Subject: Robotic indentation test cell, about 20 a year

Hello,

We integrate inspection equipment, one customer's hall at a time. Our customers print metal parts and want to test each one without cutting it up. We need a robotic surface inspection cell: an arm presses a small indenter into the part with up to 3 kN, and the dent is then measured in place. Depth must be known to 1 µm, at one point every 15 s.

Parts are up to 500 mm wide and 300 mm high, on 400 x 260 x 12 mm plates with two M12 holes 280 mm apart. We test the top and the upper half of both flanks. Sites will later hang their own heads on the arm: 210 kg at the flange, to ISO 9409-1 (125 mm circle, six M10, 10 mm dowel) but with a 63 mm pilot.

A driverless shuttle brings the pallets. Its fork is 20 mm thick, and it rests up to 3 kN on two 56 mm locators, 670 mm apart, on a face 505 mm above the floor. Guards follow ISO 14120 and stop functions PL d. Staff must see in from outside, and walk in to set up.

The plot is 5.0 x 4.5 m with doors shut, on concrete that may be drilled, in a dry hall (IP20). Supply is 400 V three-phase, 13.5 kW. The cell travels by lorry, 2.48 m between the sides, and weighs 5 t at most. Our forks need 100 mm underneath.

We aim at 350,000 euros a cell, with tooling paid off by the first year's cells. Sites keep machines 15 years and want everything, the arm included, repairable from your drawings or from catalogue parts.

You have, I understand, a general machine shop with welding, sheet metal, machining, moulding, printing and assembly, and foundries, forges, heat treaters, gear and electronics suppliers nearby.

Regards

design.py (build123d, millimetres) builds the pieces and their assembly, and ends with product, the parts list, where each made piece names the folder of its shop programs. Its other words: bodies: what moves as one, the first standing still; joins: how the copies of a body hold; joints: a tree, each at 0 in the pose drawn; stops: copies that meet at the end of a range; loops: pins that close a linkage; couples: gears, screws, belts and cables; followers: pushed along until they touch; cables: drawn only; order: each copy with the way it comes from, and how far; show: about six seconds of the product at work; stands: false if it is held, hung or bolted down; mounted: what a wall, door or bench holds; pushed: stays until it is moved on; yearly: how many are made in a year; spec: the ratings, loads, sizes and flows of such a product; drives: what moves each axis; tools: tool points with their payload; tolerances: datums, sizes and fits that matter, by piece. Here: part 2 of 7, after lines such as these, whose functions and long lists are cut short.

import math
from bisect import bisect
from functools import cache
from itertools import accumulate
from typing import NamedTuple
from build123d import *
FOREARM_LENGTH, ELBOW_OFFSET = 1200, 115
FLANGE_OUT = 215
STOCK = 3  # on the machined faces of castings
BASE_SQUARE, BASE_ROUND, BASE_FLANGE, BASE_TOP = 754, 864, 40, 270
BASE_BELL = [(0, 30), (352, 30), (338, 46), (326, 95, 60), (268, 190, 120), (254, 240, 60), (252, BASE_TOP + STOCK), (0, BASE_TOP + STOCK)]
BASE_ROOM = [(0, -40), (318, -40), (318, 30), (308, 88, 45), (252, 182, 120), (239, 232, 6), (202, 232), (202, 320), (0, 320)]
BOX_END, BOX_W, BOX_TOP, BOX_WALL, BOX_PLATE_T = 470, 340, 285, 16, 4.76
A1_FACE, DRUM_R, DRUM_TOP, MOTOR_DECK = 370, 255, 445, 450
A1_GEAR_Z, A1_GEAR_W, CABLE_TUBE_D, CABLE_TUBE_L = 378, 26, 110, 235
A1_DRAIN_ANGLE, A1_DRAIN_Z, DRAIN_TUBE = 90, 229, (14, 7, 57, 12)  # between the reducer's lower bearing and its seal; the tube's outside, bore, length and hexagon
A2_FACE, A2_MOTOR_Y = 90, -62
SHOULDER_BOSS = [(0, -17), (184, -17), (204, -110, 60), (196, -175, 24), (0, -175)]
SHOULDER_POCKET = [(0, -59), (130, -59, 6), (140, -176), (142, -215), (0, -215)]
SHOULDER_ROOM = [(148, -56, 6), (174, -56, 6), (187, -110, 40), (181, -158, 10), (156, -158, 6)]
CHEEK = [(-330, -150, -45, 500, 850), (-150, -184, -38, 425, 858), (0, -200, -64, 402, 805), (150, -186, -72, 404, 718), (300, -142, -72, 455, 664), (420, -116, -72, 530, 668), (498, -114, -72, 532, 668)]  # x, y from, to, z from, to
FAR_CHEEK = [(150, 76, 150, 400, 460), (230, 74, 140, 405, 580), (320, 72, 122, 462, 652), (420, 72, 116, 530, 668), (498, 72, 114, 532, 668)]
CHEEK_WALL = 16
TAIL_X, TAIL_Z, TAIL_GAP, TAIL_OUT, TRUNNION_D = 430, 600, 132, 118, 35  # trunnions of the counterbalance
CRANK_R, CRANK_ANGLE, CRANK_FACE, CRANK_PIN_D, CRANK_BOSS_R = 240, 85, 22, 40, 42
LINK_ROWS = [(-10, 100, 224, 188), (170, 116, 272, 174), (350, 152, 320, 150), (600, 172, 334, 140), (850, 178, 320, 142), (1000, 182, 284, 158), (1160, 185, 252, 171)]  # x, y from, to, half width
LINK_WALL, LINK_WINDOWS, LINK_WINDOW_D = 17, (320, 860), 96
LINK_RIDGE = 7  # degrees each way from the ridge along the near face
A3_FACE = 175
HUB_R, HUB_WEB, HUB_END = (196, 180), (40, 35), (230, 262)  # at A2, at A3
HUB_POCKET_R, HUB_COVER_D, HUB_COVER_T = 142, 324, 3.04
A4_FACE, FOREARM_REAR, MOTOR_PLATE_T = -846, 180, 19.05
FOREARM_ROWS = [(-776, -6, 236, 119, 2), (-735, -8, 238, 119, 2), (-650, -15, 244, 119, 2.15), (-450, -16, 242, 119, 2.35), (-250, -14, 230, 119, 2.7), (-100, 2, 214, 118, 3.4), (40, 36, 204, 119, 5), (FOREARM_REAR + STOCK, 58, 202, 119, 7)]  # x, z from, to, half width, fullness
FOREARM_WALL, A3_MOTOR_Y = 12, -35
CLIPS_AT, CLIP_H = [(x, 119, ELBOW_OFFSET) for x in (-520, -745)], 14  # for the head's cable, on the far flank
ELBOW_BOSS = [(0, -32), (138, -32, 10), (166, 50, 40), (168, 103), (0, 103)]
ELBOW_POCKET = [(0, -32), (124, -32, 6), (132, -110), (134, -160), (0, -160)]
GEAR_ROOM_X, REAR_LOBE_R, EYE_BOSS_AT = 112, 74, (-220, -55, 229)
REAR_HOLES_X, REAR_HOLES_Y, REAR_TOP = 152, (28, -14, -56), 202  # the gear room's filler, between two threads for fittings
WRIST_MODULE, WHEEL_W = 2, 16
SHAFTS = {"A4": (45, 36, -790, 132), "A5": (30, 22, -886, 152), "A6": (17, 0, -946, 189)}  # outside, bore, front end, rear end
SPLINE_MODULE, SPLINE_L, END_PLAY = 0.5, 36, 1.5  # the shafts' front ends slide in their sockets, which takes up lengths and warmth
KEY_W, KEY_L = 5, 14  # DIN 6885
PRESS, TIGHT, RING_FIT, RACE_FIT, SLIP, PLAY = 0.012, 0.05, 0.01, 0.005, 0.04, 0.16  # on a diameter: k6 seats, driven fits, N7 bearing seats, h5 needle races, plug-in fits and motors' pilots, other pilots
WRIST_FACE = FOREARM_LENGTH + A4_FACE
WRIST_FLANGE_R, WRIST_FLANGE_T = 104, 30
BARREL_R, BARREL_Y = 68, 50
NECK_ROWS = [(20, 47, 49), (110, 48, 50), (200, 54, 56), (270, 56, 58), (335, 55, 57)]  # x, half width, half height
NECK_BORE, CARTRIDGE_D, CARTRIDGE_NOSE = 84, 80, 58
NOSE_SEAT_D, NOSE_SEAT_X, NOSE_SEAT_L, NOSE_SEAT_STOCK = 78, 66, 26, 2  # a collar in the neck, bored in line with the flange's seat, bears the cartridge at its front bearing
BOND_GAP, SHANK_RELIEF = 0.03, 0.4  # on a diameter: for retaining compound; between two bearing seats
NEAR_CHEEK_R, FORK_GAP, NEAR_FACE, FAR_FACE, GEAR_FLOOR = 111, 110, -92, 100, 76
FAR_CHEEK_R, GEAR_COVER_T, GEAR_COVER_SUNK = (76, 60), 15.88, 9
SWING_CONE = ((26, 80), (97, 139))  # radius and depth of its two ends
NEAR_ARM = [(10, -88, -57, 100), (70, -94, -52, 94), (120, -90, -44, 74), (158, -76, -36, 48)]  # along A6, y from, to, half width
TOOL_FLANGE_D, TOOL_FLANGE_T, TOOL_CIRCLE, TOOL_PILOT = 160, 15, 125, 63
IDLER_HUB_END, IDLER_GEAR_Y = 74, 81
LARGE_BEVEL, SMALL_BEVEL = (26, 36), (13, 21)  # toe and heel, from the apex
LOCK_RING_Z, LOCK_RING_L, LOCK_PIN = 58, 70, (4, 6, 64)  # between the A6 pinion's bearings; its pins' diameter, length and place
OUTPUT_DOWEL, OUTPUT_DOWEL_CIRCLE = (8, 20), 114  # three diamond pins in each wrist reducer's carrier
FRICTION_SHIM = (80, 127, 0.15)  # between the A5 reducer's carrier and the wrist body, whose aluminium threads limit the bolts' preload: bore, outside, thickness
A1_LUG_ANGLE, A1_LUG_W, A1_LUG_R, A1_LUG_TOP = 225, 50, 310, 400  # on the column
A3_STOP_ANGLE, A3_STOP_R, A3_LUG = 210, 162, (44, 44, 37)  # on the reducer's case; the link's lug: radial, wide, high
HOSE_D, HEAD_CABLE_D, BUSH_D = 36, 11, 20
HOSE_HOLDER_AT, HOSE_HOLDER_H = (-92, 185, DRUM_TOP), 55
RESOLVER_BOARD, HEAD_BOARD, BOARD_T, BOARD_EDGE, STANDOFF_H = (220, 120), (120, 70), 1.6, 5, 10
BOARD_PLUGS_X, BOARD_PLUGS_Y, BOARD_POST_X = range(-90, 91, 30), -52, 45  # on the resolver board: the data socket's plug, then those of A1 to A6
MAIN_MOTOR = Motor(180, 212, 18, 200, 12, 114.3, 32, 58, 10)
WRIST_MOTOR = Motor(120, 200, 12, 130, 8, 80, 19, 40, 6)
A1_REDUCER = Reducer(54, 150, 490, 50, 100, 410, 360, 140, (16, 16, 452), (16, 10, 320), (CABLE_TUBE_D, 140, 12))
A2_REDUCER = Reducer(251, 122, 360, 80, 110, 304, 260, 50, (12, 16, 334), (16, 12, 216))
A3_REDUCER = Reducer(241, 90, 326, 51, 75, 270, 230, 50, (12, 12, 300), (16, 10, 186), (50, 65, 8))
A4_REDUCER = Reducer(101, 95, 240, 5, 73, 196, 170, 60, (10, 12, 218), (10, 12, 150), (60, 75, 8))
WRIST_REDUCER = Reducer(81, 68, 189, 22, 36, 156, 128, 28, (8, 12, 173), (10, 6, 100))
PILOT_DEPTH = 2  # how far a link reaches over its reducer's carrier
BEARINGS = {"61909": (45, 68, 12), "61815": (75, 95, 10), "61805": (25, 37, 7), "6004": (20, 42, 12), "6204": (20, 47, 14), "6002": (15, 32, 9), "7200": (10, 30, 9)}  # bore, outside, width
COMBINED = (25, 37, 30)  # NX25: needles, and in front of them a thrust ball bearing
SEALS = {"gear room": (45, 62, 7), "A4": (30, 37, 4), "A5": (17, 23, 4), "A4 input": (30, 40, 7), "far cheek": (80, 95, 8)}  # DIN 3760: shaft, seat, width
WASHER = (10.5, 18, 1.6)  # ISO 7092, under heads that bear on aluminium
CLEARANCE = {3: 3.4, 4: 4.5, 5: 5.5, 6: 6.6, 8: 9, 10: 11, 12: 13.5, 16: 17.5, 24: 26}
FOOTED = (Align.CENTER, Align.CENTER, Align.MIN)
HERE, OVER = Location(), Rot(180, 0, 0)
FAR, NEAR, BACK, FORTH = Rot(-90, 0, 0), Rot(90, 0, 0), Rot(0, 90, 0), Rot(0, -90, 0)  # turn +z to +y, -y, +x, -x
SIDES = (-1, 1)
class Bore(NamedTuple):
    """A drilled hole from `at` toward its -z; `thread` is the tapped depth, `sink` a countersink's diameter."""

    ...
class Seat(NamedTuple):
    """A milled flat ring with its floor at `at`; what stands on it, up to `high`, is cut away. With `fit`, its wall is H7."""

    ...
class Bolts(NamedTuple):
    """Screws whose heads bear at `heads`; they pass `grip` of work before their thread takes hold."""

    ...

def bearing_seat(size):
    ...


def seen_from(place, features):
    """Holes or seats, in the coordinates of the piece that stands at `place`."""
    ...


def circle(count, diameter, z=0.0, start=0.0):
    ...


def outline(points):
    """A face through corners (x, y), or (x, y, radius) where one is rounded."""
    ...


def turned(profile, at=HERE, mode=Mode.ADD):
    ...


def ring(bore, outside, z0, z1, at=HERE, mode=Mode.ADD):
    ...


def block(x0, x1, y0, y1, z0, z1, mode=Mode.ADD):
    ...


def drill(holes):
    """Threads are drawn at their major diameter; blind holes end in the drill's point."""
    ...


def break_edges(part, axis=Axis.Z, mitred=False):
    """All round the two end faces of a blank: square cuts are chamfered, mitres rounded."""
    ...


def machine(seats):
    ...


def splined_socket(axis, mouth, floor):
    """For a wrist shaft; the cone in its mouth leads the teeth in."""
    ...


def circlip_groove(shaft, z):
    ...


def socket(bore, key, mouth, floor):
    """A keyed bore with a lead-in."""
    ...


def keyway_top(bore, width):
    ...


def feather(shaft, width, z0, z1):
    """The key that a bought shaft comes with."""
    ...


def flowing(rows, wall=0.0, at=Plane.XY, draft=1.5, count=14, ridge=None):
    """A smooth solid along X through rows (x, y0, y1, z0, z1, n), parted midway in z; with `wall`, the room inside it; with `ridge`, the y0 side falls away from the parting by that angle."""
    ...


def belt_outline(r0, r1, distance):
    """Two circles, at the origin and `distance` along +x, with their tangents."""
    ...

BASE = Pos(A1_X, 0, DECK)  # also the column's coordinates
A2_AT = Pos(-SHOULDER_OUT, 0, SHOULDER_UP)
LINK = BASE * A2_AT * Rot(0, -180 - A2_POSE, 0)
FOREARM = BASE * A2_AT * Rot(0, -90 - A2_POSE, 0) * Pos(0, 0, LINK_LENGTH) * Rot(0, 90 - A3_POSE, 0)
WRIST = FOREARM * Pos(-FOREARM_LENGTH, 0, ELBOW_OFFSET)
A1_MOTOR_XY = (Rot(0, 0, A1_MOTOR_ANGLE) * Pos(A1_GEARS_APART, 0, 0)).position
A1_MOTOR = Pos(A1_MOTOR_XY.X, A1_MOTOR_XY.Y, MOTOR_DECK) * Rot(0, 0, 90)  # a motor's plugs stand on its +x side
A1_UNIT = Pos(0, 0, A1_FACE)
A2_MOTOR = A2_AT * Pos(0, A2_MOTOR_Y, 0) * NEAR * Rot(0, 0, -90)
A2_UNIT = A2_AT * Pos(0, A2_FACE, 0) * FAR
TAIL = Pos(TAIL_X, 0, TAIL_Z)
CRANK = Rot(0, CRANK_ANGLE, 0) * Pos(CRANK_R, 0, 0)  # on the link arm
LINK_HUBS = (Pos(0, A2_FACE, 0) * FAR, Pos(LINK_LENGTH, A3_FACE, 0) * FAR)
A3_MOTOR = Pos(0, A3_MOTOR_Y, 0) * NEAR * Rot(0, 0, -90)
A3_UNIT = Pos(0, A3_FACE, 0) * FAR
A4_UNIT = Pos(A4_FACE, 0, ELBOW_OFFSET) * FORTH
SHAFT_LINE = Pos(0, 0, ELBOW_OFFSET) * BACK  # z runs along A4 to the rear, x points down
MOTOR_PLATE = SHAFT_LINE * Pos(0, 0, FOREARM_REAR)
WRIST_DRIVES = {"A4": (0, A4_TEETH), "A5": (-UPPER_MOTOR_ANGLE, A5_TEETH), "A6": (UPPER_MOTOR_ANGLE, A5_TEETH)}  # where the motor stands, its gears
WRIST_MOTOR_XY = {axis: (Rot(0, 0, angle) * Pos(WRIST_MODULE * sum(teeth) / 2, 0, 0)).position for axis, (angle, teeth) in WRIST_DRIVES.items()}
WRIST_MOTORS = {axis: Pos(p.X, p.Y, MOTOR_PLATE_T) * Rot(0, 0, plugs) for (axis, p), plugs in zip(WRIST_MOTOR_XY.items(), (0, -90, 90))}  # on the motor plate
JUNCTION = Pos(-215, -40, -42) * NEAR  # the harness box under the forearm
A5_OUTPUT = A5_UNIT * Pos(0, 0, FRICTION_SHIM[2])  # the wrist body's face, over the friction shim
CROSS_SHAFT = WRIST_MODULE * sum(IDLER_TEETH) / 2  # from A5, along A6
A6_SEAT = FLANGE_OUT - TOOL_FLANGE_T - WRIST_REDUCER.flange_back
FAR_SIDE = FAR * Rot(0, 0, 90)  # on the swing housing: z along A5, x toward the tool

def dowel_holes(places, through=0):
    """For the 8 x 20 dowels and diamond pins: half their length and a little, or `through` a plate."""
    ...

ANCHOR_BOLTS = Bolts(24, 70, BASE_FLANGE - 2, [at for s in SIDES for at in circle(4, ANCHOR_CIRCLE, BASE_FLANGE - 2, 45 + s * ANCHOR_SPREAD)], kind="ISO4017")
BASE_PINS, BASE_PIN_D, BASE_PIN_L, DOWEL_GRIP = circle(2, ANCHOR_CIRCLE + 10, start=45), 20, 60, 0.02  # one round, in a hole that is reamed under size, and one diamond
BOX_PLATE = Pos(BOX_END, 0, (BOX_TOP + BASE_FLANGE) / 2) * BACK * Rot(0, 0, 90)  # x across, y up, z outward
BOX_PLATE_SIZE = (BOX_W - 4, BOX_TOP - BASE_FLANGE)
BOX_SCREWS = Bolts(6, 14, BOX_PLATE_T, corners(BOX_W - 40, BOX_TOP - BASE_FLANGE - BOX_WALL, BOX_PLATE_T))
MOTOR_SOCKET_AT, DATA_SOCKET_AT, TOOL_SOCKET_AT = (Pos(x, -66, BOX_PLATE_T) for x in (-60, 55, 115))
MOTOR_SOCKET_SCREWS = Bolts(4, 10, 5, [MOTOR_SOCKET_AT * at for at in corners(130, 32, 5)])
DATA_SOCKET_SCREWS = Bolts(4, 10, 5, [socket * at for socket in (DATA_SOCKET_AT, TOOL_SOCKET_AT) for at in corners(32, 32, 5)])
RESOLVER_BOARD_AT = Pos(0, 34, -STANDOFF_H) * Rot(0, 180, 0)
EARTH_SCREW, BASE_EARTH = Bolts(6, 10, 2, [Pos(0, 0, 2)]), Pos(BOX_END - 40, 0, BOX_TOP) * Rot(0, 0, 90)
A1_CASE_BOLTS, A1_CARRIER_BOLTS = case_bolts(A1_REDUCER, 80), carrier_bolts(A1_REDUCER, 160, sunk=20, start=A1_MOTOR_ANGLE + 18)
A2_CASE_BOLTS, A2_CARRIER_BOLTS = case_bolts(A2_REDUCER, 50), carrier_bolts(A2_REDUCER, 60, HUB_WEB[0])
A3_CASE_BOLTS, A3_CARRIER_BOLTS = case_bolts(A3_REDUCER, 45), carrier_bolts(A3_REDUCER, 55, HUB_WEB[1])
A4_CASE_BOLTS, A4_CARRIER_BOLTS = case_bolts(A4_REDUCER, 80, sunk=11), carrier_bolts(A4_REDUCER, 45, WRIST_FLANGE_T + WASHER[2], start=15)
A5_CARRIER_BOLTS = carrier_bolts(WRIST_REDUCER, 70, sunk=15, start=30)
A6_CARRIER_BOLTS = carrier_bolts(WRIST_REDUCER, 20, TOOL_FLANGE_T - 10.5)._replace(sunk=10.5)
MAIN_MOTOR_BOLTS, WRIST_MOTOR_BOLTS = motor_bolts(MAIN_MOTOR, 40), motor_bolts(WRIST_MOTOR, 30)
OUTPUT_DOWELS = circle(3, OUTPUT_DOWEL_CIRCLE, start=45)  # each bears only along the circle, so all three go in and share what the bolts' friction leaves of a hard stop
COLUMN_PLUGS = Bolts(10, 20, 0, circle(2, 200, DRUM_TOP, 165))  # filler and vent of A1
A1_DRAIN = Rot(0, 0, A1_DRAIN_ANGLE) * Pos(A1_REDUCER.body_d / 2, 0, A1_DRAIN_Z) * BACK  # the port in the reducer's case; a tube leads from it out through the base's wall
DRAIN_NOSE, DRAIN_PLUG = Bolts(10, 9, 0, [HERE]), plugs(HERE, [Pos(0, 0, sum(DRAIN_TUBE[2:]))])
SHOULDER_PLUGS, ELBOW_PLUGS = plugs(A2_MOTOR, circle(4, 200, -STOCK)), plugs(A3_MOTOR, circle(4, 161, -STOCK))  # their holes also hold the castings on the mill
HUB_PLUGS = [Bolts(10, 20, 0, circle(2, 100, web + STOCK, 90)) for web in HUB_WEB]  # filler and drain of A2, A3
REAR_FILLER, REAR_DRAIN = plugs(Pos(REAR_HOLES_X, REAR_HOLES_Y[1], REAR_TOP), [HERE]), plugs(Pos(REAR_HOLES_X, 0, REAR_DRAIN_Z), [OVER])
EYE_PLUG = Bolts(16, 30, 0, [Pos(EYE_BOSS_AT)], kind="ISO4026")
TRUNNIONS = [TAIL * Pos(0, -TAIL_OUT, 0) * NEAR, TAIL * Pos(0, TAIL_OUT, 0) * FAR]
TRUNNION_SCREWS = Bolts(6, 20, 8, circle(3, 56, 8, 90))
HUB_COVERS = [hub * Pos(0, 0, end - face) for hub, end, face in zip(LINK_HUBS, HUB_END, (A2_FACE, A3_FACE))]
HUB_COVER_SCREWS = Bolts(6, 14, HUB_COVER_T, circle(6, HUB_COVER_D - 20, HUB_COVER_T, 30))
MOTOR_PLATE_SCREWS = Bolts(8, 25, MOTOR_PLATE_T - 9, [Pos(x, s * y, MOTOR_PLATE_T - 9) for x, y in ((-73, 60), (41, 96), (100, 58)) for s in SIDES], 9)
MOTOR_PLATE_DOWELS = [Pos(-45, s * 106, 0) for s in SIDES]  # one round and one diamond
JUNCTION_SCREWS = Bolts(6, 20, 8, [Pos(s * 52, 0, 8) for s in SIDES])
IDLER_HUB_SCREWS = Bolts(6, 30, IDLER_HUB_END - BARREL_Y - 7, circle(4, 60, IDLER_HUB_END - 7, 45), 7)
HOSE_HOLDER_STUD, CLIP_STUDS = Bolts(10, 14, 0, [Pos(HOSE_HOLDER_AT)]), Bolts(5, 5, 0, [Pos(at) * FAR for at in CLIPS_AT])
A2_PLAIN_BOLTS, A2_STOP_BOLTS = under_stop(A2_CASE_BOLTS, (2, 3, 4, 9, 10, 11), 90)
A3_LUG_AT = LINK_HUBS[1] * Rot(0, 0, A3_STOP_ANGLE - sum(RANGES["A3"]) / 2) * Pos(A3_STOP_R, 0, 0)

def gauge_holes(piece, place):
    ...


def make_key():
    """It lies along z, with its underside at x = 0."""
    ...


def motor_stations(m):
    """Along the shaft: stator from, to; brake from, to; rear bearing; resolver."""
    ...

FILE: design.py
@cache
def make_motor_bearing(m):
    with BuildPart() as part:
        ring(m.shaft + 5.08, 2 * m.shaft, 0, 14)
    return part.part


@cache
def make_motor_brake(m):
    _, _, start, end, *_ = motor_stations(m)
    with BuildPart() as part:
        ring(m.shaft + 6, 0.72 * m.square, start + 9, end)  # magnet with its springs
        ring(m.shaft + 5.2, 0.6 * m.square, start, start + 9)  # armature and friction disc
    return part.part


@cache
def make_motor_resolver(m):
    with BuildPart() as part:
        ring(m.shaft + 6, 2.6 * m.shaft, motor_stations(m)[-1], m.length - 9)
    return part.part


# ---------------------------------------------------------------- Cycloidal reducers
def race_d(unit):
    return round(0.4 * unit.carrier_d + 0.6 * unit.body_d)


def waist(unit):
    """Between these heights lie the two cycloid discs."""
    return -round(0.66 * unit.length), -round(0.33 * unit.length)


def posts(unit, bolts):
    """Posts and crankshafts, which join the carrier's two plates: place and diameter."""
    cranks = circle(3, (unit.input_d + unit.carrier_ring[2] - 1.8 * bolts.size) / 2)
    return [(Pos(at.position.X, at.position.Y, 0), 1.8 * bolts.size) for at in bolts.heads] + [(at, 0.4 * (unit.carrier_ring[2] - unit.input_d) - 1.3 * bolts.size) for at in cranks]


def make_reducer_case(unit, bolts, ports=()):
    with BuildPart() as part:
        ring(race_d(unit), unit.body_d, -unit.length, -5)
        ring(race_d(unit), unit.flange_d, -unit.flange_back, -unit.flange_front)
        drill([*bolts.through(), *ports])
        machine(bolts.counterbores() if bolts.sunk else [])
    return part.part


def make_reducer_carrier(unit, bolts, tapped=()):
    low, high = waist(unit)
    with BuildPart() as part:
        turned([(unit.input_d / 2 + 0.5, high), (unit.carrier_d / 2, high), (unit.carrier_d / 2, -0.6), (unit.carrier_d / 2 - 0.6, 0), (unit.input_d / 2 + 0.5, 0)])
        _, seat, width = unit.shaft_seal or (0, unit.input_d + 1, 8)
        ring(seat, unit.carrier_d, -unit.length, width - unit.length)
        ring(unit.input_d + 1, unit.carrier_d, width - unit.length, low)
        for at, diameter in posts(unit, bolts):
            ring(0, diameter, low, high, at)
        drill([*(bolts.through() if bolts.sunk else bolts.tapped()), *tapped])
        machine(bolts.counterbores() if bolts.sunk else [])
    return part.part


WRIST_CARRIER_THREADS = A6_CARRIER_BOLTS.tapped(-waist(WRIST_REDUCER)[1])
WRIST_CARRIER_HOLES = WRIST_CARRIER_THREADS + dowel_holes(OUTPUT_DOWELS)


def make_friction_shim():
    """It hangs on the carrier's three pins."""
    bore, outside, thickness = FRICTION_SHIM
    with BuildPart() as part:
        ring(bore, outside, 0, thickness)
        drill([Bore(Pos(at.position.X, at.position.Y, thickness), CLEARANCE[A5_CARRIER_BOLTS.size], thickness) for at in A5_CARRIER_BOLTS.heads])
        drill([Bore(at * Pos(0, 0, thickness), OUTPUT_DOWEL[0] + 0.3, thickness) for at in OUTPUT_DOWELS])
    return part.part


def make_reducer_discs(unit, bolts):
    """The two cycloid discs on their opposed eccentrics."""
    low, high = waist(unit)
    with BuildPart() as part:
        ring(unit.input_d + 12, race_d(unit) - 4, low, (low + high) / 2, Pos(1.5, 0, 0))
        ring(unit.input_d + 12, race_d(unit) - 4, (low + high) / 2, high, Pos(-1.5, 0, 0))
        for at, diameter in posts(unit, bolts):
            ring(0, diameter + 1, low, high, at, Mode.SUBTRACT)
    return part.part


def make_reducer_bearing(unit):
    with BuildPart() as part:
        ring(unit.carrier_d + 0.08, race_d(unit), 0, bearing_width(unit))
    return part.part


def bearing_width(unit):
    return -waist(unit)[1] - 12


def make_reducer_seal(unit):
    """Its lip is drawn into the carrier, which it presses on."""
    inner, outer = unit.carrier_d / 2, race_d(unit) / 2
    with BuildPart() as part:
        turned([(inner + 0.5, -5), (outer, -5), (outer, -11), (outer - 1.5, -11), (outer - 1.5, -7), (inner + 2.5, -7), (inner + 2.5, -10), (inner + 0.5, -10), (inner - 0.7, -8.5), (inner - 0.7, -7.5)])
    return part.part


def input_hub(unit):
    """It drives the eccentrics, and lies between the carrier's plates."""
    low, high = waist(unit)
    ring(unit.input_d - 2, unit.input_d + 8, low + 0.1, high - 0.1)


def reducer_input(unit, z0, z1, bore, key, deep, fit=SLIP):
    """The input gear, a keyed sleeve."""
    with BuildPart() as part:
        ring(0, unit.input_d, z0, z1)
        input_hub(unit)
        socket(bore + fit, key, z0, z0 + deep)
    return part.part


def make_a1_reducer_input():
    top = A1_GEAR_Z + A1_GEAR_W - A1_FACE
    with BuildPart() as part:
        turned([(58, 14 - A1_REDUCER.length), (70, 14 - A1_REDUCER.length), (70, top - A1_GEAR_W), (66, top - A1_GEAR_W), (66, top), (58, top)])
        input_hub(A1_REDUCER)
        block(60, keyway_top(132, 10) - 0.3, -5, 5, top - A1_GEAR_W, top - 2)
    return part.part


def make_drain_tube():
    outside, bore, length, hexagon = DRAIN_TUBE
    with BuildPart() as part:
        ring(0, DRAIN_NOSE.size, -DRAIN_NOSE.length, 0)
        ring(0, outside, 0, length)
        with BuildSketch(Plane.XY.offset(length)):
            RegularPolygon(8.5, 6, major_radius=False)
        extrude(amount=hexagon)
        ring(0, bore, -DRAIN_NOSE.length, length + hexagon, mode=Mode.SUBTRACT)
        drill(DRAIN_PLUG.tapped(hexagon))
    return part.part


def make_a2_reducer_input():
    return reducer_input(A2_REDUCER, A2_MOTOR_Y + 3 - A2_FACE, -20, MAIN_MOTOR.shaft, MAIN_MOTOR.key, MAIN_MOTOR.reach)


def make_a3_reducer_input():
    return reducer_input(A3_REDUCER, A3_MOTOR_Y + 3 - A3_FACE, -15, MAIN_MOTOR.shaft, MAIN_MOTOR.key, MAIN_MOTOR.reach)


A4_INPUT_FRONT = -15


def make_a4_reducer_input():
    _, seat, width = SEALS["A4 input"]
    with BuildPart() as part:
        ring(38, A4_REDUCER.input_d, -A4_REDUCER.length, A4_INPUT_FRONT)
        input_hub(A4_REDUCER)
        ring(0, seat, A4_INPUT_FRONT - width, A4_INPUT_FRONT, mode=Mode.SUBTRACT)
        splined_socket("A4", -A4_REDUCER.length, A4_FACE - SHAFTS["A4"][2] + END_PLAY)
    return part.part


def make_wrist_reducer_input():
    return reducer_input(WRIST_REDUCER, -WRIST_REDUCER.length, -2, 16, KEY_W, WRIST_REDUCER.length, -PRESS)


# ---------------------------------------------------------------- Spiral bevel pairs, 1 : 1, apex at the origin
# A5: module 3, 24 teeth. A6: module 2, 19 teeth. Pressure angle 20 and spiral angle 35 degrees, case-hardened and lapped in pairs.
# Each pair comes marked with its mounting distances, and the shoulder behind each head, or the cross shaft's shim, is ground to them at assembly.
def bevel(size, back, shank, end):
    """A bevel gear on its shank. The lapped teeth are drawn as their pitch cone"""
    (toe, heel), r = size, shank / 2
    turned([(0, toe), (toe - 0.3, toe), (heel - 0.3, heel), (heel - 4, heel + 4), (r + 1.8, heel + 4), (r + 1.8, back), (r, back), (r, end - 0.6), (r - 0.6, end), (0, end)])


# At A6's peak the mesh puts 3.6 kN on the needles of the NX25, 1.6 kN on its thrust balls and 1 kN on the 61805 behind, which also takes the spiral's light inward pull.
A6_PINION_BEARINGS = (LOCK_RING_Z - COMBINED[2], LOCK_RING_Z + LOCK_RING_L)
A5_PINION_BEARINGS = (CARTRIDGE_NOSE, WRIST_FACE - 20)
A6_CIRCLIP_Z, A5_CIRCLIP_Z = A6_PINION_BEARINGS[1] + BEARINGS["61805"][2], A5_PINION_BEARINGS[1] + BEARINGS["61909"][2]
LOCK_PINS = [at * BACK for at in circle(2, BEARINGS["61909"][0] - 0.4, LOCK_PIN[2])]  # their outer ends; the front 61909 covers them


def splined_tail(axis):
    """Mouth and floor of a pinion's socket."""
    end = FOREARM_LENGTH + SHAFTS[axis][2]
    return end + SPLINE_L + 3, end - END_PLAY


def relieve(shank, start, end):
    """Between two bearing seats, with a lead-in to each."""
    r, low = (shank + PRESS) / 2, (shank - SHANK_RELIEF) / 2
    turned([(r + 1, start), (r, start), (low, start + 1), (low, end - 1), (r, end), (r + 1, end)], mode=Mode.SUBTRACT)


def make_a5_bevel_pinion():
    (mouth, floor), (shank, _, width), seat = splined_tail("A5"), BEARINGS["61909"], bearing_seat("61805") / 2
    with BuildPart() as part:
        bevel(LARGE_BEVEL, CARTRIDGE_NOSE, shank + PRESS, mouth)
        relieve(shank, A5_PINION_BEARINGS[0] + width, A5_PINION_BEARINGS[1])
        turned([(0, 0), (seat, 0), (seat, A6_CIRCLIP_Z), (16.5, A6_CIRCLIP_Z), (16.5, A6_CIRCLIP_Z + 4), (13.5, A6_CIRCLIP_Z + 4), (13.5, mouth), (0, mouth)], mode=Mode.SUBTRACT)
        ring(0, BEARINGS["61805"][1] + SHANK_RELIEF, A5_PINION_BEARINGS[0] + width, A6_PINION_BEARINGS[1] - 6, mode=Mode.SUBTRACT)
        splined_socket("A5", mouth, floor)
        circlip_groove(shank, A5_CIRCLIP_Z)
        drill([Bore(at, LOCK_PIN[0], LOCK_PIN[1]) for at in LOCK_PINS])
    return part.part


def make_a5_bevel_wheel():
    with BuildPart() as part:
        bevel(LARGE_BEVEL, BARREL_Y + 2, 16, BARREL_Y + 45)
        feather(16, KEY_W, BARREL_Y + 10, BARREL_Y + 40)
    return part.part


def make_a6_bevel_pinion():
    (mouth, floor), shank = splined_tail("A6"), BEARINGS["61805"][0]
    with BuildPart() as part:
        bevel(SMALL_BEVEL, A6_PINION_BEARINGS[0], shank + PRESS, mouth)
        relieve(shank, LOCK_RING_Z, A6_PINION_BEARINGS[1])
        ring(shank - SHANK_RELIEF, shank + 1, A6_CIRCLIP_Z + 5, mouth, mode=Mode.SUBTRACT)
        splined_socket("A6", mouth, floor)
        circlip_groove(shank, A6_CIRCLIP_Z)
    return part.part


BEVEL_KEY_SEAT = Pos((BEARINGS["6004"][0] - KEY_W) / 2, 0, IDLER_GEAR_Y + WHEEL_W / 2)


def make_a6_bevel_shaft():
    """Two of them: on A5, and across the swing housing."""
    with BuildPart() as part:
        bevel(SMALL_BEVEL, IDLER_HUB_END - 24, BEARINGS["6004"][0], FAR_FACE + BEARINGS["6004"][2])
        add(BEVEL_KEY_SEAT * make_key(), mode=Mode.SUBTRACT)
    return part.part


def make_a6_bevel_wheel():
    back = FLANGE_OUT - TOOL_FLANGE_T - WRIST_REDUCER.length - CROSS_SHAFT
    with BuildPart() as part:
        bevel(SMALL_BEVEL, back, 16, back + 42)
        feather(16, KEY_W, back + 8, back + 38)
    return part.part


# ---------------------------------------------------------------- Counterbalance: x from its trunnions toward the crank
BALANCE_EYE = (LINK * CRANK).position - (BASE * TAIL).position
BALANCE = BASE * TAIL * Rot(0, -math.degrees(math.atan2(BALANCE_EYE.Z, BALANCE_EYE.X)), 0)  # its z points down
ROD_L, ROD_D, CYLINDER_BORE, CYLINDER_D, CYLINDER_ENDS = 600, 40, 75, 106, (-100, 340)
ACCUMULATOR_AT = (-75, 54, -158)


def make_balance_cylinder():
    (rear, front), (x, y, z) = CYLINDER_ENDS, ACCUMULATOR_AT
    with BuildPart() as part:
        turned([(0, rear), (CYLINDER_D / 2, rear, 8), (CYLINDER_D / 2, front - 14), (34, front), (0, front)], BACK)
        block(-38, 38, 2 - TAIL_GAP / 2, TAIL_GAP / 2 - 2, -58, 58)
        block(rear, -20, -45, 45, -100, -40)  # valve block
        block(rear, x, -72, 72, -176, -100)
        for s in SIDES:  # the two gas accumulators
            at = Pos(x, s * y, z) * BACK
            turned([(0, 0), (16, 0), (16, 8), (52, 8, 26), (52, 165, 26), (10, 165), (10, 178), (0, 178)], at)
            turned([(0, 0), (5, 0), (5, 13), (47, 13, 22), (47, 160, 22), (0, 160)], at, Mode.SUBTRACT)
        ring(0, CYLINDER_BORE, rear + 16, front - 50, BACK, Mode.SUBTRACT)
        ring(0, ROD_D + 0.08, 0, front, BACK, Mode.SUBTRACT)
        ring(0, TRUNNION_D, 0, 19, Pos(0, 48, 0) * FAR, Mode.SUBTRACT)
        ring(0, TRUNNION_D, 0, 19, Pos(0, -48, 0) * NEAR, Mode.SUBTRACT)
    return part.part


def make_balance_rod():
    """From the middle of its eye."""
    with BuildPart() as part:
        ring(0, ROD_D, -ROD_L, -30, BACK)
        ring(0, CYLINDER_BORE - 0.08, -ROD_L - 12, -ROD_L + 20, BACK)  # piston
        ring(0, 76, -18, 18, FAR)
        ring(0, CRANK_PIN_D, -18, 18, FAR, Mode.SUBTRACT)
    return part.part


# ---------------------------------------------------------------- Sockets and the harness box
def flange_socket(length, width, bolts, at):
    with BuildPart() as part:
        with BuildSketch():
            RectangleRounded(length + 26, 44, 4)
        extrude(amount=5)
        with BuildSketch(Plane.XY.offset(-14)):
            RectangleRounded(length, width, 4)
        extrude(amount=42)
        block(-length / 2 + 3, length / 2 - 3, -width / 2 + 3, width / 2 - 3, 14, 28, Mode.SUBTRACT)
        drill(seen_from(at, bolts.through()[:4]))
    return part.part


MOTOR_SOCKET, DATA_SOCKET = (116, 36), (20, 20)


def make_motor_socket():
    return flange_socket(*MOTOR_SOCKET, MOTOR_SOCKET_SCREWS, MOTOR_SOCKET_AT)


def make_data_socket():
    return flange_socket(*DATA_SOCKET, DATA_SOCKET_SCREWS, DATA_SOCKET_AT)


def snap_bush(grip, hole=BUSH_D):
    with BuildPart() as part:
        r = hole / 2
        turned([(r - 1.5, -grip - 2.4), (r - 0.5, -grip - 2.4), (r + 0.4, -grip), (r, -grip), (r, 0), (r + 3, 0), (r + 3, 2, 1), (r - 1.5, 2, 1)])
    return part.part


def make_cable_bush():
    return snap_bush(6.6)


def make_wide_bush():
    return snap_bush(6.6, WIDE_BUSH_D)


def make_floor_bush():
    return snap_bush(5)


def cable_holder(stud, post, height, cable, wall, width):
    """A hinged ring on a post with a stud; the cable runs along x."""
    with BuildPart() as part:
        ring(0, stud.size, -stud.length, 0)
        ring(0, post, 0, height)
        ring(0, cable + 1 + 2 * wall, -width / 2, width / 2, Pos(0, 0, height) * BACK)
        ring(0, cable + 1, -width, width, Pos(0, 0, height) * BACK, Mode.SUBTRACT)
    return part.part


def make_hose_holder():
    return cable_holder(HOSE_HOLDER_STUD, 20, HOSE_HOLDER_H, HOSE_D, 6, 26)


def make_cable_clip():
    return cable_holder(CLIP_STUDS, 9, CLIP_H, HEAD_CABLE_D, 2.5, 12)


LUG_END = (34, 0, 4)


def make_earth_lug():
    with BuildPart() as part:
        ring(0, 14, 0, EARTH_SCREW.grip)
        block(0, 20, -3, 3, 0, EARTH_SCREW.grip)
        block(16, LUG_END[0], -4, 4, 0, 8)
        drill(EARTH_SCREW.through())
    return part.part


def make_harness_box():
    with BuildPart() as part:
        with BuildSketch():
            RectangleRounded(120, 40, 6)
        extrude(amount=JUNCTION_SCREWS.grip)
        with BuildSketch():
            RectangleRounded(86, 46, 8)
        extrude(amount=64)
        drill(JUNCTION_SCREWS.through())
    return part.part


# ================================================================ The arm's castings
# Each is its outer body less its cored room; then its seats are machined and its holes drilled.
def casting(body, room, seats, holes):
    with BuildPart() as part:
        add(body)
        add(room, mode=Mode.SUBTRACT)
        machine(seats)
        drill(holes)
    return part.part


def motor_pads(at):
    """Raised pads under a main motor's pilot and screws."""
    ring(0, 146, -STOCK - 6, STOCK, at)
    for head in MAIN_MOTOR_BOLTS.heads:
        ring(0, 28, -STOCK - 6, STOCK, at * head * Pos(0, 0, -MAIN_MOTOR.flange))


def motor_seats(at, wall):
    """The pilot is bored through the `wall` from the reducer's side, in line with the reducer's own."""
    spots = [Seat(at * head * Pos(0, 0, -MAIN_MOTOR.flange), 0, 32) for head in MAIN_MOTOR_BOLTS.heads]
    return [Seat(at, MAIN_MOTOR.pilot - 8, 150), *spots, Seat(at * Pos(0, 0, 0.5) * OVER, MAIN_MOTOR.pilot - 8, MAIN_MOTOR.pilot + SLIP, wall + 0.5, True)]


def case_seats(unit, at, outer, fit=PLAY):
    """The face under a reducer's flange, and the pilot for its body. Where a motor plugs straight in, the pilot is a close one, and is cut to a gauge."""
    pilot = unit.length - unit.flange_back + 1
    face = at * Pos(0, 0, -unit.flange_back)
    return [Seat(face, unit.body_d - 8, outer), Seat(face * Pos(0, 0, -pilot), unit.body_d - 8, unit.body_d + fit, pilot, True)]


def carrier_seats(unit, at, inner, outer):
    """The recess that a reducer's carrier stands in, and the rim round it."""
    face = at * OVER
    return [Seat(face * Pos(0, 0, PILOT_DEPTH), inner, outer), Seat(face, inner, unit.carrier_d + PLAY, PILOT_DEPTH, True)]


# ---------------------------------------------------------------- Base
@cache
def base_body():
    with BuildPart() as part:
        with BuildSketch(Plane.XY.offset(-STOCK)):
            Rectangle(BASE_SQUARE, BASE_SQUARE)
            Circle(BASE_ROUND / 2, mode=Mode.INTERSECT)
        extrude(amount=BASE_FLANGE + STOCK, taper=2)
        fillet(part.faces().sort_by(Axis.Z)[-1].edges(), 6)
        turned(BASE_BELL)
        with BuildSketch(Plane.YZ.offset(BOX_END)):
            add(outline([(-BOX_W / 2 - 4, -STOCK), (BOX_W / 2 + 4, -STOCK), (BOX_W / 2 - 1, BOX_TOP, 10), (1 - BOX_W / 2, BOX_TOP, 10)]))
        extrude(amount=180 - BOX_END)
        ring(0, A1_REDUCER.flange_d + 24, BASE_TOP + STOCK, BOX_TOP + 1, mode=Mode.SUBTRACT)
    return part.part


@cache
def base_room():
    with BuildPart() as part:
        turned(BASE_ROOM)
        with BuildSketch(Plane.YZ.offset(BOX_END + 50)):
            with Locations((0, (BOX_TOP + BASE_FLANGE) / 2)):
                RectangleRounded(BOX_W - 2 * BOX_WALL - 4, BOX_TOP - BASE_FLANGE - 2 * BOX_WALL, 14)
        extrude(amount=275 - BOX_END - 50)
        with BuildSketch(Plane.YZ.offset(300)):  # cable way
            half = [(BOX_W / 2 - BOX_WALL - 2, BASE_FLANGE + BOX_WALL, 14), (BOX_W / 2 - BOX_WALL - 2, 115, 20), (120, 202, 20)]
            add(outline([*half, *[(-y, z, r) for y, z, r in half[::-1]]]))
        extrude(amount=-130)
        with BuildSketch(Plane(A1_DRAIN * Pos(0, 0, -6))):  # way of the drain tube
            RectangleRounded(DRAIN_TUBE[0] + 8, DRAIN_TUBE[0] + 12, 5)
        extrude(amount=40)
    return part.part


BASE_SEATS = [
    Seat(OVER, 620, 1020),
    Seat(Pos(0, 0, BASE_TOP), A1_REDUCER.body_d - 8, A1_REDUCER.flange_d + 24),
    Seat(Pos(0, 0, 231), A1_REDUCER.body_d - 8, A1_REDUCER.body_d + PLAY, BASE_TOP - 231, True),
    *[Seat(at, 0, 46, 2) for at in ANCHOR_BOLTS.heads],
]
BASE_PIN_HOLES = [Bore(at * Pos(0, 0, BASE_FLANGE), BASE_PIN_D, BASE_FLANGE, reamed=True) for at in BASE_PINS]
BASE_RING_HOLES = A1_CASE_BOLTS.moved(A1_UNIT).tapped(BASE_TOP - 232)
BASE_HOLES = ANCHOR_BOLTS.through() + BASE_PIN_HOLES + BASE_RING_HOLES + BOX_SCREWS.moved(BOX_PLATE).tapped() + EARTH_SCREW.moved(BASE_EARTH).tapped() + gauge_holes("Base", BASE) + [Bore(A1_DRAIN * Pos(0, 0, DRAIN_TUBE[2]), DRAIN_TUBE[0] + 1.5, 26)]


def make_base():
    return casting(base_body(), base_room(), BASE_SEATS, BASE_HOLES)


def board_holes(size):
    """At the corners; the resolver board has two more between its plugs."""
    x, y = (side / 2 - BOARD_EDGE for side in size)
    return [(sx * x, sy * y) for sx in SIDES for sy in SIDES] + [(s * BOARD_POST_X, -y) for s in SIDES if size == RESOLVER_BOARD]


def board_screws(size, at, wall):
    """Screws through a board into its standoffs, and through the wall behind it."""
    spots = [Pos(*hole) for hole in board_holes(size)]
    return Bolts(3, 6, BOARD_T, [at * p * Pos(0, 0, BOARD_T) for p in spots]), Bolts(3, round(wall + 4), wall, [at * p * Pos(0, 0, -STANDOFF_H - wall) * OVER for p in spots])


RESOLVER_BOARD_SCREWS, RESOLVER_STANDOFF_SCREWS = board_screws(RESOLVER_BOARD, RESOLVER_BOARD_AT, BOX_PLATE_T)
RESOLVER_STANDOFF_SCREWS = RESOLVER_STANDOFF_SCREWS._replace(length=8)
CONNECTOR_PLATE_HOLES = BOX_SCREWS.through() + MOTOR_SOCKET_SCREWS.tapped(BOX_PLATE_T) + DATA_SOCKET_SCREWS.tapped(BOX_PLATE_T) + RESOLVER_STANDOFF_SCREWS.through()

def make_connector_plate():
    with BuildPart() as part:
        with BuildSketch():
            RectangleRounded(*BOX_PLATE_SIZE, 8)
            for at, (length, width) in ((MOTOR_SOCKET_AT, MOTOR_SOCKET), (DATA_SOCKET_AT, DATA_SOCKET), (TOOL_SOCKET_AT, DATA_SOCKET)):
                with Locations((at.position.X, at.position.Y)):
                    RectangleRounded(length + 1, width + 1, 4, mode=Mode.SUBTRACT)
        extrude(amount=BOX_PLATE_T)
        break_edges(part)
        drill(CONNECTOR_PLATE_HOLES)
    return part.part


def board(size):
    with BuildPart() as part:
        with BuildSketch():
            Rectangle(*size)
            with Locations(*board_holes(size)):
                Circle(1.6, mode=Mode.SUBTRACT)
        extrude(amount=BOARD_T)
    return part.part


def make_resolver_board():
    return board(RESOLVER_BOARD)


# ---------------------------------------------------------------- Rotating column
def cheek(rows, wall=0.0):
    return flowing([(x, z0, z1, -y1, -y0, 3.6) for x, y0, y1, z0, z1 in rows], wall, Plane.XZ)


@cache
def column_body():
    with BuildPart() as part:
        low = A1_FACE - PILOT_DEPTH - STOCK
        turned([(0, low), (DRUM_R, low), (DRUM_R - 3, DRUM_TOP, 22), (0, DRUM_TOP)])
        turned([(0, -60), (116, -60, 16), (124, STOCK), (0, STOCK)], A1_MOTOR)
        with BuildSketch(Plane(Rot(0, 0, A1_LUG_ANGLE) * NEAR)):  # lug of A1's stop
            add(outline([(DRUM_R - 15, low), (A1_LUG_R, low), (A1_LUG_R, A1_LUG_TOP, 8), (DRUM_R - 15, A1_LUG_TOP + 15)]))
        extrude(amount=A1_LUG_W / 2, both=True)
        add(cheek(CHEEK[:-1]))
        add(cheek(FAR_CHEEK[:-1]))
        turned([(0, STOCK), (126, STOCK), (150, 12, 10), (150, 250), (0, 250)], A1_MOTOR, Mode.SUBTRACT)  # room round the motor
        turned(SHOULDER_BOSS, A2_AT * FAR)
        for at in TRUNNIONS:  # the tail's two lugs
            inner = TAIL_GAP / 2 - TAIL_OUT
            turned([(0, inner), (52, inner), (72, inner + 7, 5), (72, -3, 10), (42, STOCK), (0, STOCK)], at)
        with BuildSketch(Plane.XZ):  # web under the counterbalance
            add(outline([(215, 405), (250, 412), (372, 490, 8), (356, 506, 8), (245, 440), (215, 436)]))
        extrude(amount=96, both=True)
    return part.part


@cache
def column_room():
    with BuildPart() as part:
        add(cheek(CHEEK[:-2], CHEEK_WALL))
        block(-400, 400, -300, 0, 300, DRUM_TOP + 8, Mode.SUBTRACT)
        ring(0, 350, -230, 0, A2_AT * FAR, Mode.SUBTRACT)
        turned(SHOULDER_ROOM, A2_AT * FAR)
        for x, z in ((-60, 640), (120, 560)):  # windows that hold the core
            ring(0, 100, -120, -20, Pos(x, 0, z) * FAR)
    with BuildPart() as pocket:
        turned(SHOULDER_POCKET, A2_AT * FAR)
        add(pads(A2_MOTOR), mode=Mode.SUBTRACT)
        ring(0, MAIN_MOTOR.pilot - 6, -100, 0, A2_AT * FAR)
        ring(0, A2_REDUCER.body_d - 6, -36, 20, A2_AT * FAR)
    with BuildPart() as gear_room:
        turned([(192, 320), (238, 320), (236, 386, 8), (194, 386, 8)])
        ring(0, 100, A1_FACE - PILOT_DEPTH - STOCK, DRUM_TOP, Pos(A1_MOTOR_XY), Mode.SUBTRACT)  # floor and wall of the pinion's pocket
        turned([(0, 320), (143, 320), (143, 412, 5), (52, 412), (52, 490), (0, 490)])
        ring(0, 74, A1_GEAR_Z - 3, 490, Pos(A1_MOTOR_XY))
        ring(0, 470, 320, 345)
    return Compound([part.part, pocket.part, gear_room.part])


def pads(at):
    with BuildPart() as part:
        motor_pads(at)
    return part.part


COLUMN_SEATS = [
    *carrier_seats(A1_REDUCER, A1_UNIT, 280, 2 * DRUM_R + 10),
    Seat(A1_MOTOR, 70, 254),
    Seat(A1_MOTOR * Pos(0, 0, -4), 70, MAIN_MOTOR.pilot + SLIP, 4, True),
    Seat(Pos(0, 0, MOTOR_DECK + STOCK + 1) * OVER, 100, CABLE_TUBE_D + 0.2, MOTOR_DECK + STOCK - 411),
    *case_seats(A2_REDUCER, A2_UNIT, 376, SLIP),
    *motor_seats(A2_MOTOR, 26),
    *[Seat(at, 0, 100, 10) for at in TRUNNIONS],
]
COLUMN_PLUG_HOLES = COLUMN_PLUGS.tapped(DRUM_TOP - 412)
SHOULDER_PLUG_HOLES = SHOULDER_PLUGS.tapped(23)
COLUMN_HOLES = [
    *A1_CARRIER_BOLTS.moved(A1_UNIT).tapped(),
    *MAIN_MOTOR_BOLTS.moved(A1_MOTOR).tapped(),
    *[hole for bolts in (A2_PLAIN_BOLTS, A2_STOP_BOLTS) for hole in bolts.moved(A2_UNIT).tapped()],
    *MAIN_MOTOR_BOLTS.moved(A2_MOTOR).tapped(26),
    *COLUMN_PLUG_HOLES,
    *SHOULDER_PLUG_HOLES,
    *HOSE_HOLDER_STUD.tapped(),
    *gauge_holes("Column", BASE),
    *[Bore(at, TRUNNION_D, TAIL_OUT - TAIL_GAP / 2, reamed=True) for at in TRUNNIONS],
    *[hole for at in TRUNNIONS for hole in TRUNNION_SCREWS.moved(at).tapped()],
]


def make_column():
    return casting(column_body(), column_room(), COLUMN_SEATS, COLUMN_HOLES)


# ---------------------------------------------------------------- Link arm
def link_loft(wall=0.0):
    return flowing([(x, y0, y1, -half, half, 4.5) for x, y0, y1, half in LINK_ROWS], wall, count=18, ridge=LINK_RIDGE)


@cache
def link_body():
    with BuildPart() as part:
        add(link_loft())
        for hub, radius, end, face in zip(LINK_HUBS, HUB_R, HUB_END, (A2_FACE, A3_FACE)):
            low, high = -PILOT_DEPTH - STOCK, end - face + STOCK
            turned([(0, low), (radius - 34, low), (radius, low + 6, 14), (radius, high - 2, 16), (HUB_COVER_D / 2 + 2, high), (0, high)], hub)
        with BuildSketch(Plane(Pos(0, A2_FACE + 8, 0) * Rot(0, CRANK_ANGLE, 0) * FAR)):  # crank of the counterbalance
            add(belt_outline(130, 50, CRANK_R))
        web = extrude(amount=56, mode=Mode.PRIVATE)
        add(web.fillet(8, web.edges().filter_by(lambda e: abs(e.tangent_at(0.5).Y) < 0.01)))
        turned([(0, -STOCK), (CRANK_BOSS_R, -STOCK), (CRANK_BOSS_R + 2, 90), (0, 90)], CRANK * Pos(0, CRANK_FACE, 0) * FAR)
        with BuildSketch(Plane(A3_LUG_AT * Pos(0, 0, -A3_LUG[2]))):  # lug of A3's stop
            RectangleRounded(*A3_LUG[:2], 5)
        extrude(amount=A3_LUG[2] + 15)
    return part.part


@cache
def link_room():
    with BuildPart() as part:
        add(link_loft(LINK_WALL))
        for hub, radius in zip(LINK_HUBS, HUB_R):
            ring(0, 2 * radius - 12, -100, 300, hub, Mode.SUBTRACT)
        for x in LINK_WINDOWS:  # the harness passes these
            ring(0, LINK_WINDOW_D, 240, 390, Pos(x, 0, 0) * FAR)
    with BuildPart() as pockets:
        for hub, cover, web in zip(LINK_HUBS, HUB_COVERS, HUB_WEB):
            top = (cover.position - hub.position).Y + STOCK
            turned([(0, web + STOCK), (HUB_POCKET_R, web + STOCK, 8), (HUB_POCKET_R + 2, top), (HUB_COVER_D / 2 + 4, top), (HUB_COVER_D / 2 + 8, top + 70), (0, top + 70)], hub)
            turned([(0, -40), (74, -40), (70, 6, 4), (0, 6)], hub)
        ring(0, CRANK_PIN_D - 2 * STOCK, -30, 170, CRANK * Pos(0, CRANK_FACE, 0) * FAR)
    return Compound([part.part, pockets.part])


CRANK_SEAT = CRANK * Pos(0, CRANK_FACE, 0) * NEAR
LINK_SEATS = [
    *[seat for unit, hub, rim in zip((A2_REDUCER, A3_REDUCER), LINK_HUBS, (344, 276)) for seat in carrier_seats(unit, hub, 136, rim)],
    *[Seat(hub * Pos(0, 0, web), unit.carrier_ring[2] - 32, unit.carrier_ring[2] + 32) for unit, hub, web in zip((A2_REDUCER, A3_REDUCER), LINK_HUBS, HUB_WEB)],
    *[Seat(at, 2 * HUB_POCKET_R - 2, HUB_COVER_D + 4) for at in HUB_COVERS],
    Seat(CRANK_SEAT, 0, 92),
    Seat(CRANK_SEAT * Pos(0, 0, -50), CRANK_PIN_D - 8, CRANK_PIN_D, 50, True),
]
LINK_PLUG_HOLES = [hole for hub, plugs, web in zip(LINK_HUBS, HUB_PLUGS, HUB_WEB) for hole in plugs.moved(hub).tapped(web + STOCK - 6)]
LINK_HOLES = [
    *A2_CARRIER_BOLTS.moved(LINK_HUBS[0]).through(),
    *A3_CARRIER_BOLTS.moved(LINK_HUBS[1]).through(),
    *LINK_PLUG_HOLES,
    *gauge_holes("Link arm", LINK),
    *[hole for at in HUB_COVERS for hole in HUB_COVER_SCREWS.moved(at).tapped()],
]


def make_link_arm():
    return casting(link_body(), link_room(), LINK_SEATS, LINK_HOLES)


HUB_COVER_HOLES = HUB_COVER_SCREWS.through()


def make_hub_cover():
    with BuildPart() as part:
        Cylinder(HUB_COVER_D / 2, HUB_COVER_T, align=FOOTED)
        break_edges(part)
        drill(HUB_COVER_HOLES)
    return part.part


# ---------------------------------------------------------------- Forearm
NOSE = A4_FACE + A4_REDUCER.flange_back
LOWER_MOTOR = SHAFT_LINE * Pos(WRIST_MOTOR_XY["A4"])
GEAR_BEARING_X = GEAR_ROOM_X - BEARINGS["61909"][2]
GEAR_SEAL_X = GEAR_BEARING_X - 10


def forearm_loft(wall=0.0):
    return flowing([(x, z0, z1, -half, half, n) for x, z0, z1, half, n in FOREARM_ROWS], wall, Plane.XZ, count=20)


@cache
def forearm_body():
    with BuildPart() as part:
        add(forearm_loft())
        turned(ELBOW_BOSS, FAR)
        turned([(0, 60), (REAR_LOBE_R - 6, 60), (REAR_LOBE_R, FOREARM_REAR + STOCK), (0, FOREARM_REAR + STOCK)], LOWER_MOTOR)
        turned([(0, -26), (24, -26), (21, 0, 3), (0, 0)], Pos(EYE_BOSS_AT))  # for a lifting eye
        with BuildSketch(Plane.XZ):  # keel, which carries the harness box
            add(outline([(-400, 10), (-280, -70, 20), (-110, -70), (-110, 10)]))
        extrude(amount=-JUNCTION.position.Y)
    return part.part


def gear_room(wall=0.0):
    """The cored room of the three wheels and their pinions, or the outside of its wall."""
    floor = GEAR_ROOM_X + STOCK - 1 - wall
    with BuildPart() as part:
        ring(0, 144 + 2 * wall, floor, FOREARM_REAR + 60, SHAFT_LINE)
        for axis, (_, teeth) in WRIST_DRIVES.items():
            ring(0, WRIST_MODULE * (teeth[0] + 2) + 9 + 2 * wall, floor, FOREARM_REAR + 60, SHAFT_LINE * Pos(WRIST_MOTOR_XY[axis]))
    return part.part


@cache
def forearm_room():
    with BuildPart() as part:
        add(forearm_loft(FOREARM_WALL))
        block(NOSE + 36, GEAR_ROOM_X - 18, -200, 200, -200, 300, Mode.INTERSECT)
        turned([(0, -9), (126, -9), (150, 50), (150, 68), (0, 68)], FAR)
        ring(0, 2 * 146, -160, -8, FAR, Mode.SUBTRACT)
        ring(0, 2 * 184, 67, 160, FAR, Mode.SUBTRACT)
        block(GEAR_ROOM_X - 18, 200, -200, 200, -200, 300, Mode.SUBTRACT)
        ring(0, A3_REDUCER.body_d - 6, 84, 150, FAR)
        ring(0, 170, 50, 90, FAR)
        ring(0, 2 * 172, 103, 160, FAR)
        ring(0, A4_REDUCER.body_d - 6, NOSE - 60, NOSE + 50, SHAFT_LINE)
        ring(0, 84, GEAR_SEAL_X - 4, GEAR_ROOM_X, SHAFT_LINE, Mode.SUBTRACT)
        ring(0, 53, -170, GEAR_ROOM_X + 5, SHAFT_LINE)
        add(gear_room())
        ring(0, MAIN_MOTOR.pilot - 6, -60, 0, FAR)
        with BuildPart(mode=Mode.PRIVATE) as pocket:
            turned(ELBOW_POCKET, FAR)
            add(pads(A3_MOTOR), mode=Mode.SUBTRACT)
            add(gear_room(FOREARM_WALL), mode=Mode.SUBTRACT)  # the gear room's wall stands into the motor's pocket
        add(pocket.part)
    return part.part


FOREARM_SEATS = [
    *case_seats(A3_REDUCER, A3_UNIT, 340, SLIP),
    *motor_seats(A3_MOTOR, 27),
    *case_seats(A4_REDUCER, A4_UNIT, 252),
    Seat(MOTOR_PLATE * Pos(30, 0, 0), 0, 350),
    Seat(SHAFT_LINE * Pos(0, 0, GEAR_BEARING_X), 0, bearing_seat("61909"), 14, True),
    Seat(SHAFT_LINE * Pos(0, 0, GEAR_SEAL_X), 0, SEALS["gear room"][1], GEAR_BEARING_X - GEAR_SEAL_X, True),
]
ELBOW_PLUG_HOLES = ELBOW_PLUGS.tapped(24)
FOREARM_HOLES = [
    *A3_CASE_BOLTS.moved(A3_UNIT).tapped(),
    *MAIN_MOTOR_BOLTS.moved(A3_MOTOR).tapped(27),
    *A4_CASE_BOLTS.moved(A4_UNIT).tapped(),
    *MOTOR_PLATE_SCREWS.moved(MOTOR_PLATE).tapped(),
    *JUNCTION_SCREWS.moved(JUNCTION).tapped(),
    *ELBOW_PLUG_HOLES,
    *CLIP_STUDS.tapped(),
    *gauge_holes("Forearm", FOREARM),
    *dowel_holes([MOTOR_PLATE * at for at in MOTOR_PLATE_DOWELS]),
    *EYE_PLUG.tapped(32),
    *REAR_FILLER.moved(Pos(0, 0, 1)).tapped(20),
    *REAR_DRAIN.moved(Pos(0, 0, -1)).tapped(31),
    *[Bore(Pos(REAR_HOLES_X, y, REAR_TOP + 1), 8, 15, 11, blind=True) for y in REAR_HOLES_Y[::2]],
    Bore(JUNCTION, HOSE_D + 4, -JUNCTION.position.Y),
]


def make_forearm():
    return casting(forearm_body(), forearm_room(), FOREARM_SEATS, FOREARM_HOLES)


MOTOR_PLATE_SEATS = [
    *MOTOR_PLATE_SCREWS.counterbores(),
    *[Seat(Pos(p.X, p.Y, -0.5), WRIST_MOTOR.pilot - 4, WRIST_MOTOR.pilot + SLIP, MOTOR_PLATE_T + 0.5, True) for p in WRIST_MOTOR_XY.values()],
    Seat(Pos(0, 0, BEARINGS["6002"][2]) * OVER, 0, bearing_seat("6002"), BEARINGS["6002"][2], True),
    Seat(Pos(0, 0, BEARINGS["6002"][2] + 2) * OVER, 0, 26, 2),
]
MOTOR_PLATE_HOLES = [
    *MOTOR_PLATE_SCREWS.through(),
    *[hole for at in WRIST_MOTORS.values() for hole in WRIST_MOTOR_BOLTS.moved(at).tapped(MOTOR_PLATE_T)],
    *dowel_holes([at * OVER for at in MOTOR_PLATE_DOWELS]),
]


def make_motor_plate():
    half = [(-87, 119, 26), (57, 119, 22), (80, 72, 20), (177, 66, 34)]
    with BuildPart() as part:
        with BuildSketch():
            add(outline([*half, *[(x, -y, r) for x, y, r in half[::-1]]]))
            with Locations(*[(p.X, p.Y) for p in WRIST_MOTOR_XY.values()]):
                Circle(WRIST_MOTOR.pilot / 2 - 1.5, mode=Mode.SUBTRACT)
        extrude(amount=MOTOR_PLATE_T)
        break_edges(part)
        machine(MOTOR_PLATE_SEATS)
        drill(MOTOR_PLATE_HOLES)
    return part.part


# ---------------------------------------------------------------- Wrist body
@cache
def wrist_body():
    with BuildPart() as part:
        add(flowing([(x, -high, high, -wide, wide, 3.2) for x, wide, high in NECK_ROWS], at=Plane.XZ, count=10))
        end = BARREL_Y + PILOT_DEPTH + STOCK
        turned([(0, -end), (BARREL_R - 1.5, -end), (BARREL_R, 0), (BARREL_R - 1.5, BARREL_Y + STOCK), (0, BARREL_Y + STOCK)], FAR)
        front, rear = WRIST_FACE - WRIST_FLANGE_T - STOCK, WRIST_FACE + PILOT_DEPTH + STOCK
        turned([(0, front), (88, front), (WRIST_FLANGE_R, front + 5, 8), (WRIST_FLANGE_R, rear), (0, rear)], BACK)
    return part.part


@cache
def wrist_room():
    with BuildPart() as part:
        front, collar = NECK_BORE / 2 - 1.5, NOSE_SEAT_D / 2 - NOSE_SEAT_STOCK
        nose_seat = [(front, NOSE_SEAT_X - 3.5), (collar, NOSE_SEAT_X), (collar, NOSE_SEAT_X + NOSE_SEAT_L), (front, NOSE_SEAT_X + NOSE_SEAT_L + 8)]
        turned([(0, 0), (front, 0), *nose_seat, (front, 120), (NECK_BORE / 2 + 3, 200), (NECK_BORE / 2 + 3, WRIST_FACE - 50), (CARTRIDGE_D / 2 - STOCK, WRIST_FACE - 40), (CARTRIDGE_D / 2 - STOCK, WRIST_FACE + 50), (0, WRIST_FACE + 50)], BACK)
        turned([(0, -100), (38.5, -100), (38.5, -24), (46, -20), (46, 26, 8), (20, 30), (20, 100), (0, 100)], FAR)
    return part.part


NOSE_SEAT = Seat(Pos(NOSE_SEAT_X - 3, 0, 0) * BACK, 70, NOSE_SEAT_D, NOSE_SEAT_L + 10, True)
WRIST_BODY_SEATS = [
    *carrier_seats(A4_REDUCER, Pos(WRIST_FACE, 0, 0) * FORTH, 70, 216),
    Seat(Pos(WRIST_FACE - 6, 0, 0) * BACK, 70, CARTRIDGE_D + 11, 6),
    Seat(Pos(WRIST_FACE - 46, 0, 0) * BACK, 70, CARTRIDGE_D, 40, True),
    Seat(Pos(WRIST_FACE - WRIST_FLANGE_T, 0, 0) * FORTH, 131, 200),
    *carrier_seats(WRIST_REDUCER, A5_OUTPUT, 70, 142),
    Seat(Pos(0, BARREL_Y, 0) * FAR, 36, 142),
    Seat(Pos(0, 27, 0) * FAR, 36, 48, BARREL_Y - 27, True),
]
WRIST_BODY_HOLES = [
    *A4_CARRIER_BOLTS.moved(Pos(WRIST_FACE, 0, 0) * FORTH).through(WASHER[2]),
    *dowel_holes([A5_OUTPUT * at * OVER for at in OUTPUT_DOWELS]),
    *[hole._replace(depth=24, thread=24, blind=False) if 0 < hole.at.position.X and abs(hole.at.position.Z) < 30 else hole for hole in A5_CARRIER_BOLTS.moved(A5_OUTPUT).tapped()],  # two run out into the neck
    *IDLER_HUB_SCREWS.moved(FAR).tapped(),
    *gauge_holes("Wrist body", WRIST),
]


def make_wrist_body():
    return casting(wrist_body(), wrist_room(), [*WRIST_BODY_SEATS, NOSE_SEAT], WRIST_BODY_HOLES)


# ---------------------------------------------------------------- Swing housing
@cache
def swing_body():
    with BuildPart() as part:
        turned([(0, FORK_GAP / 2), (NEAR_CHEEK_R, FORK_GAP / 2, 8), (NEAR_CHEEK_R, STOCK - NEAR_FACE), (0, STOCK - NEAR_FACE)], NEAR)
        add(flowing([(d, y0, y1, -half, half, 3) for d, y0, y1, half in NEAR_ARM], at=Plane((0, 0, 0), x_dir=(0, 0, -1), z_dir=(1, 0, 0)), count=8))
        with BuildSketch(Plane(FAR_SIDE * Pos(0, 0, FORK_GAP / 2))):
            add(belt_outline(*FAR_CHEEK_R, CROSS_SHAFT))
        far = extrude(amount=FAR_FACE + STOCK - FORK_GAP / 2, mode=Mode.PRIVATE)
        add(far.fillet(6, far.faces().sort_by(Axis.Y)[0].edges()))
        (tip_r, tip_z), (foot_r, foot_z) = SWING_CONE
        turned([(0, tip_z), (tip_r, tip_z), (foot_r, foot_z, 14), (foot_r, A6_SEAT + STOCK), (0, A6_SEAT + STOCK)], OVER)
        ring(0, 60, -62, 62, FAR_SIDE * Pos(CROSS_SHAFT, 0, 0))
        ring(0, 2 * BARREL_R + 6, -FORK_GAP / 2, FORK_GAP / 2, FAR, Mode.SUBTRACT)
        ring(0, WRIST_REDUCER.flange_d + 4, -FORK_GAP / 2, -40, FAR, Mode.SUBTRACT)
    return part.part
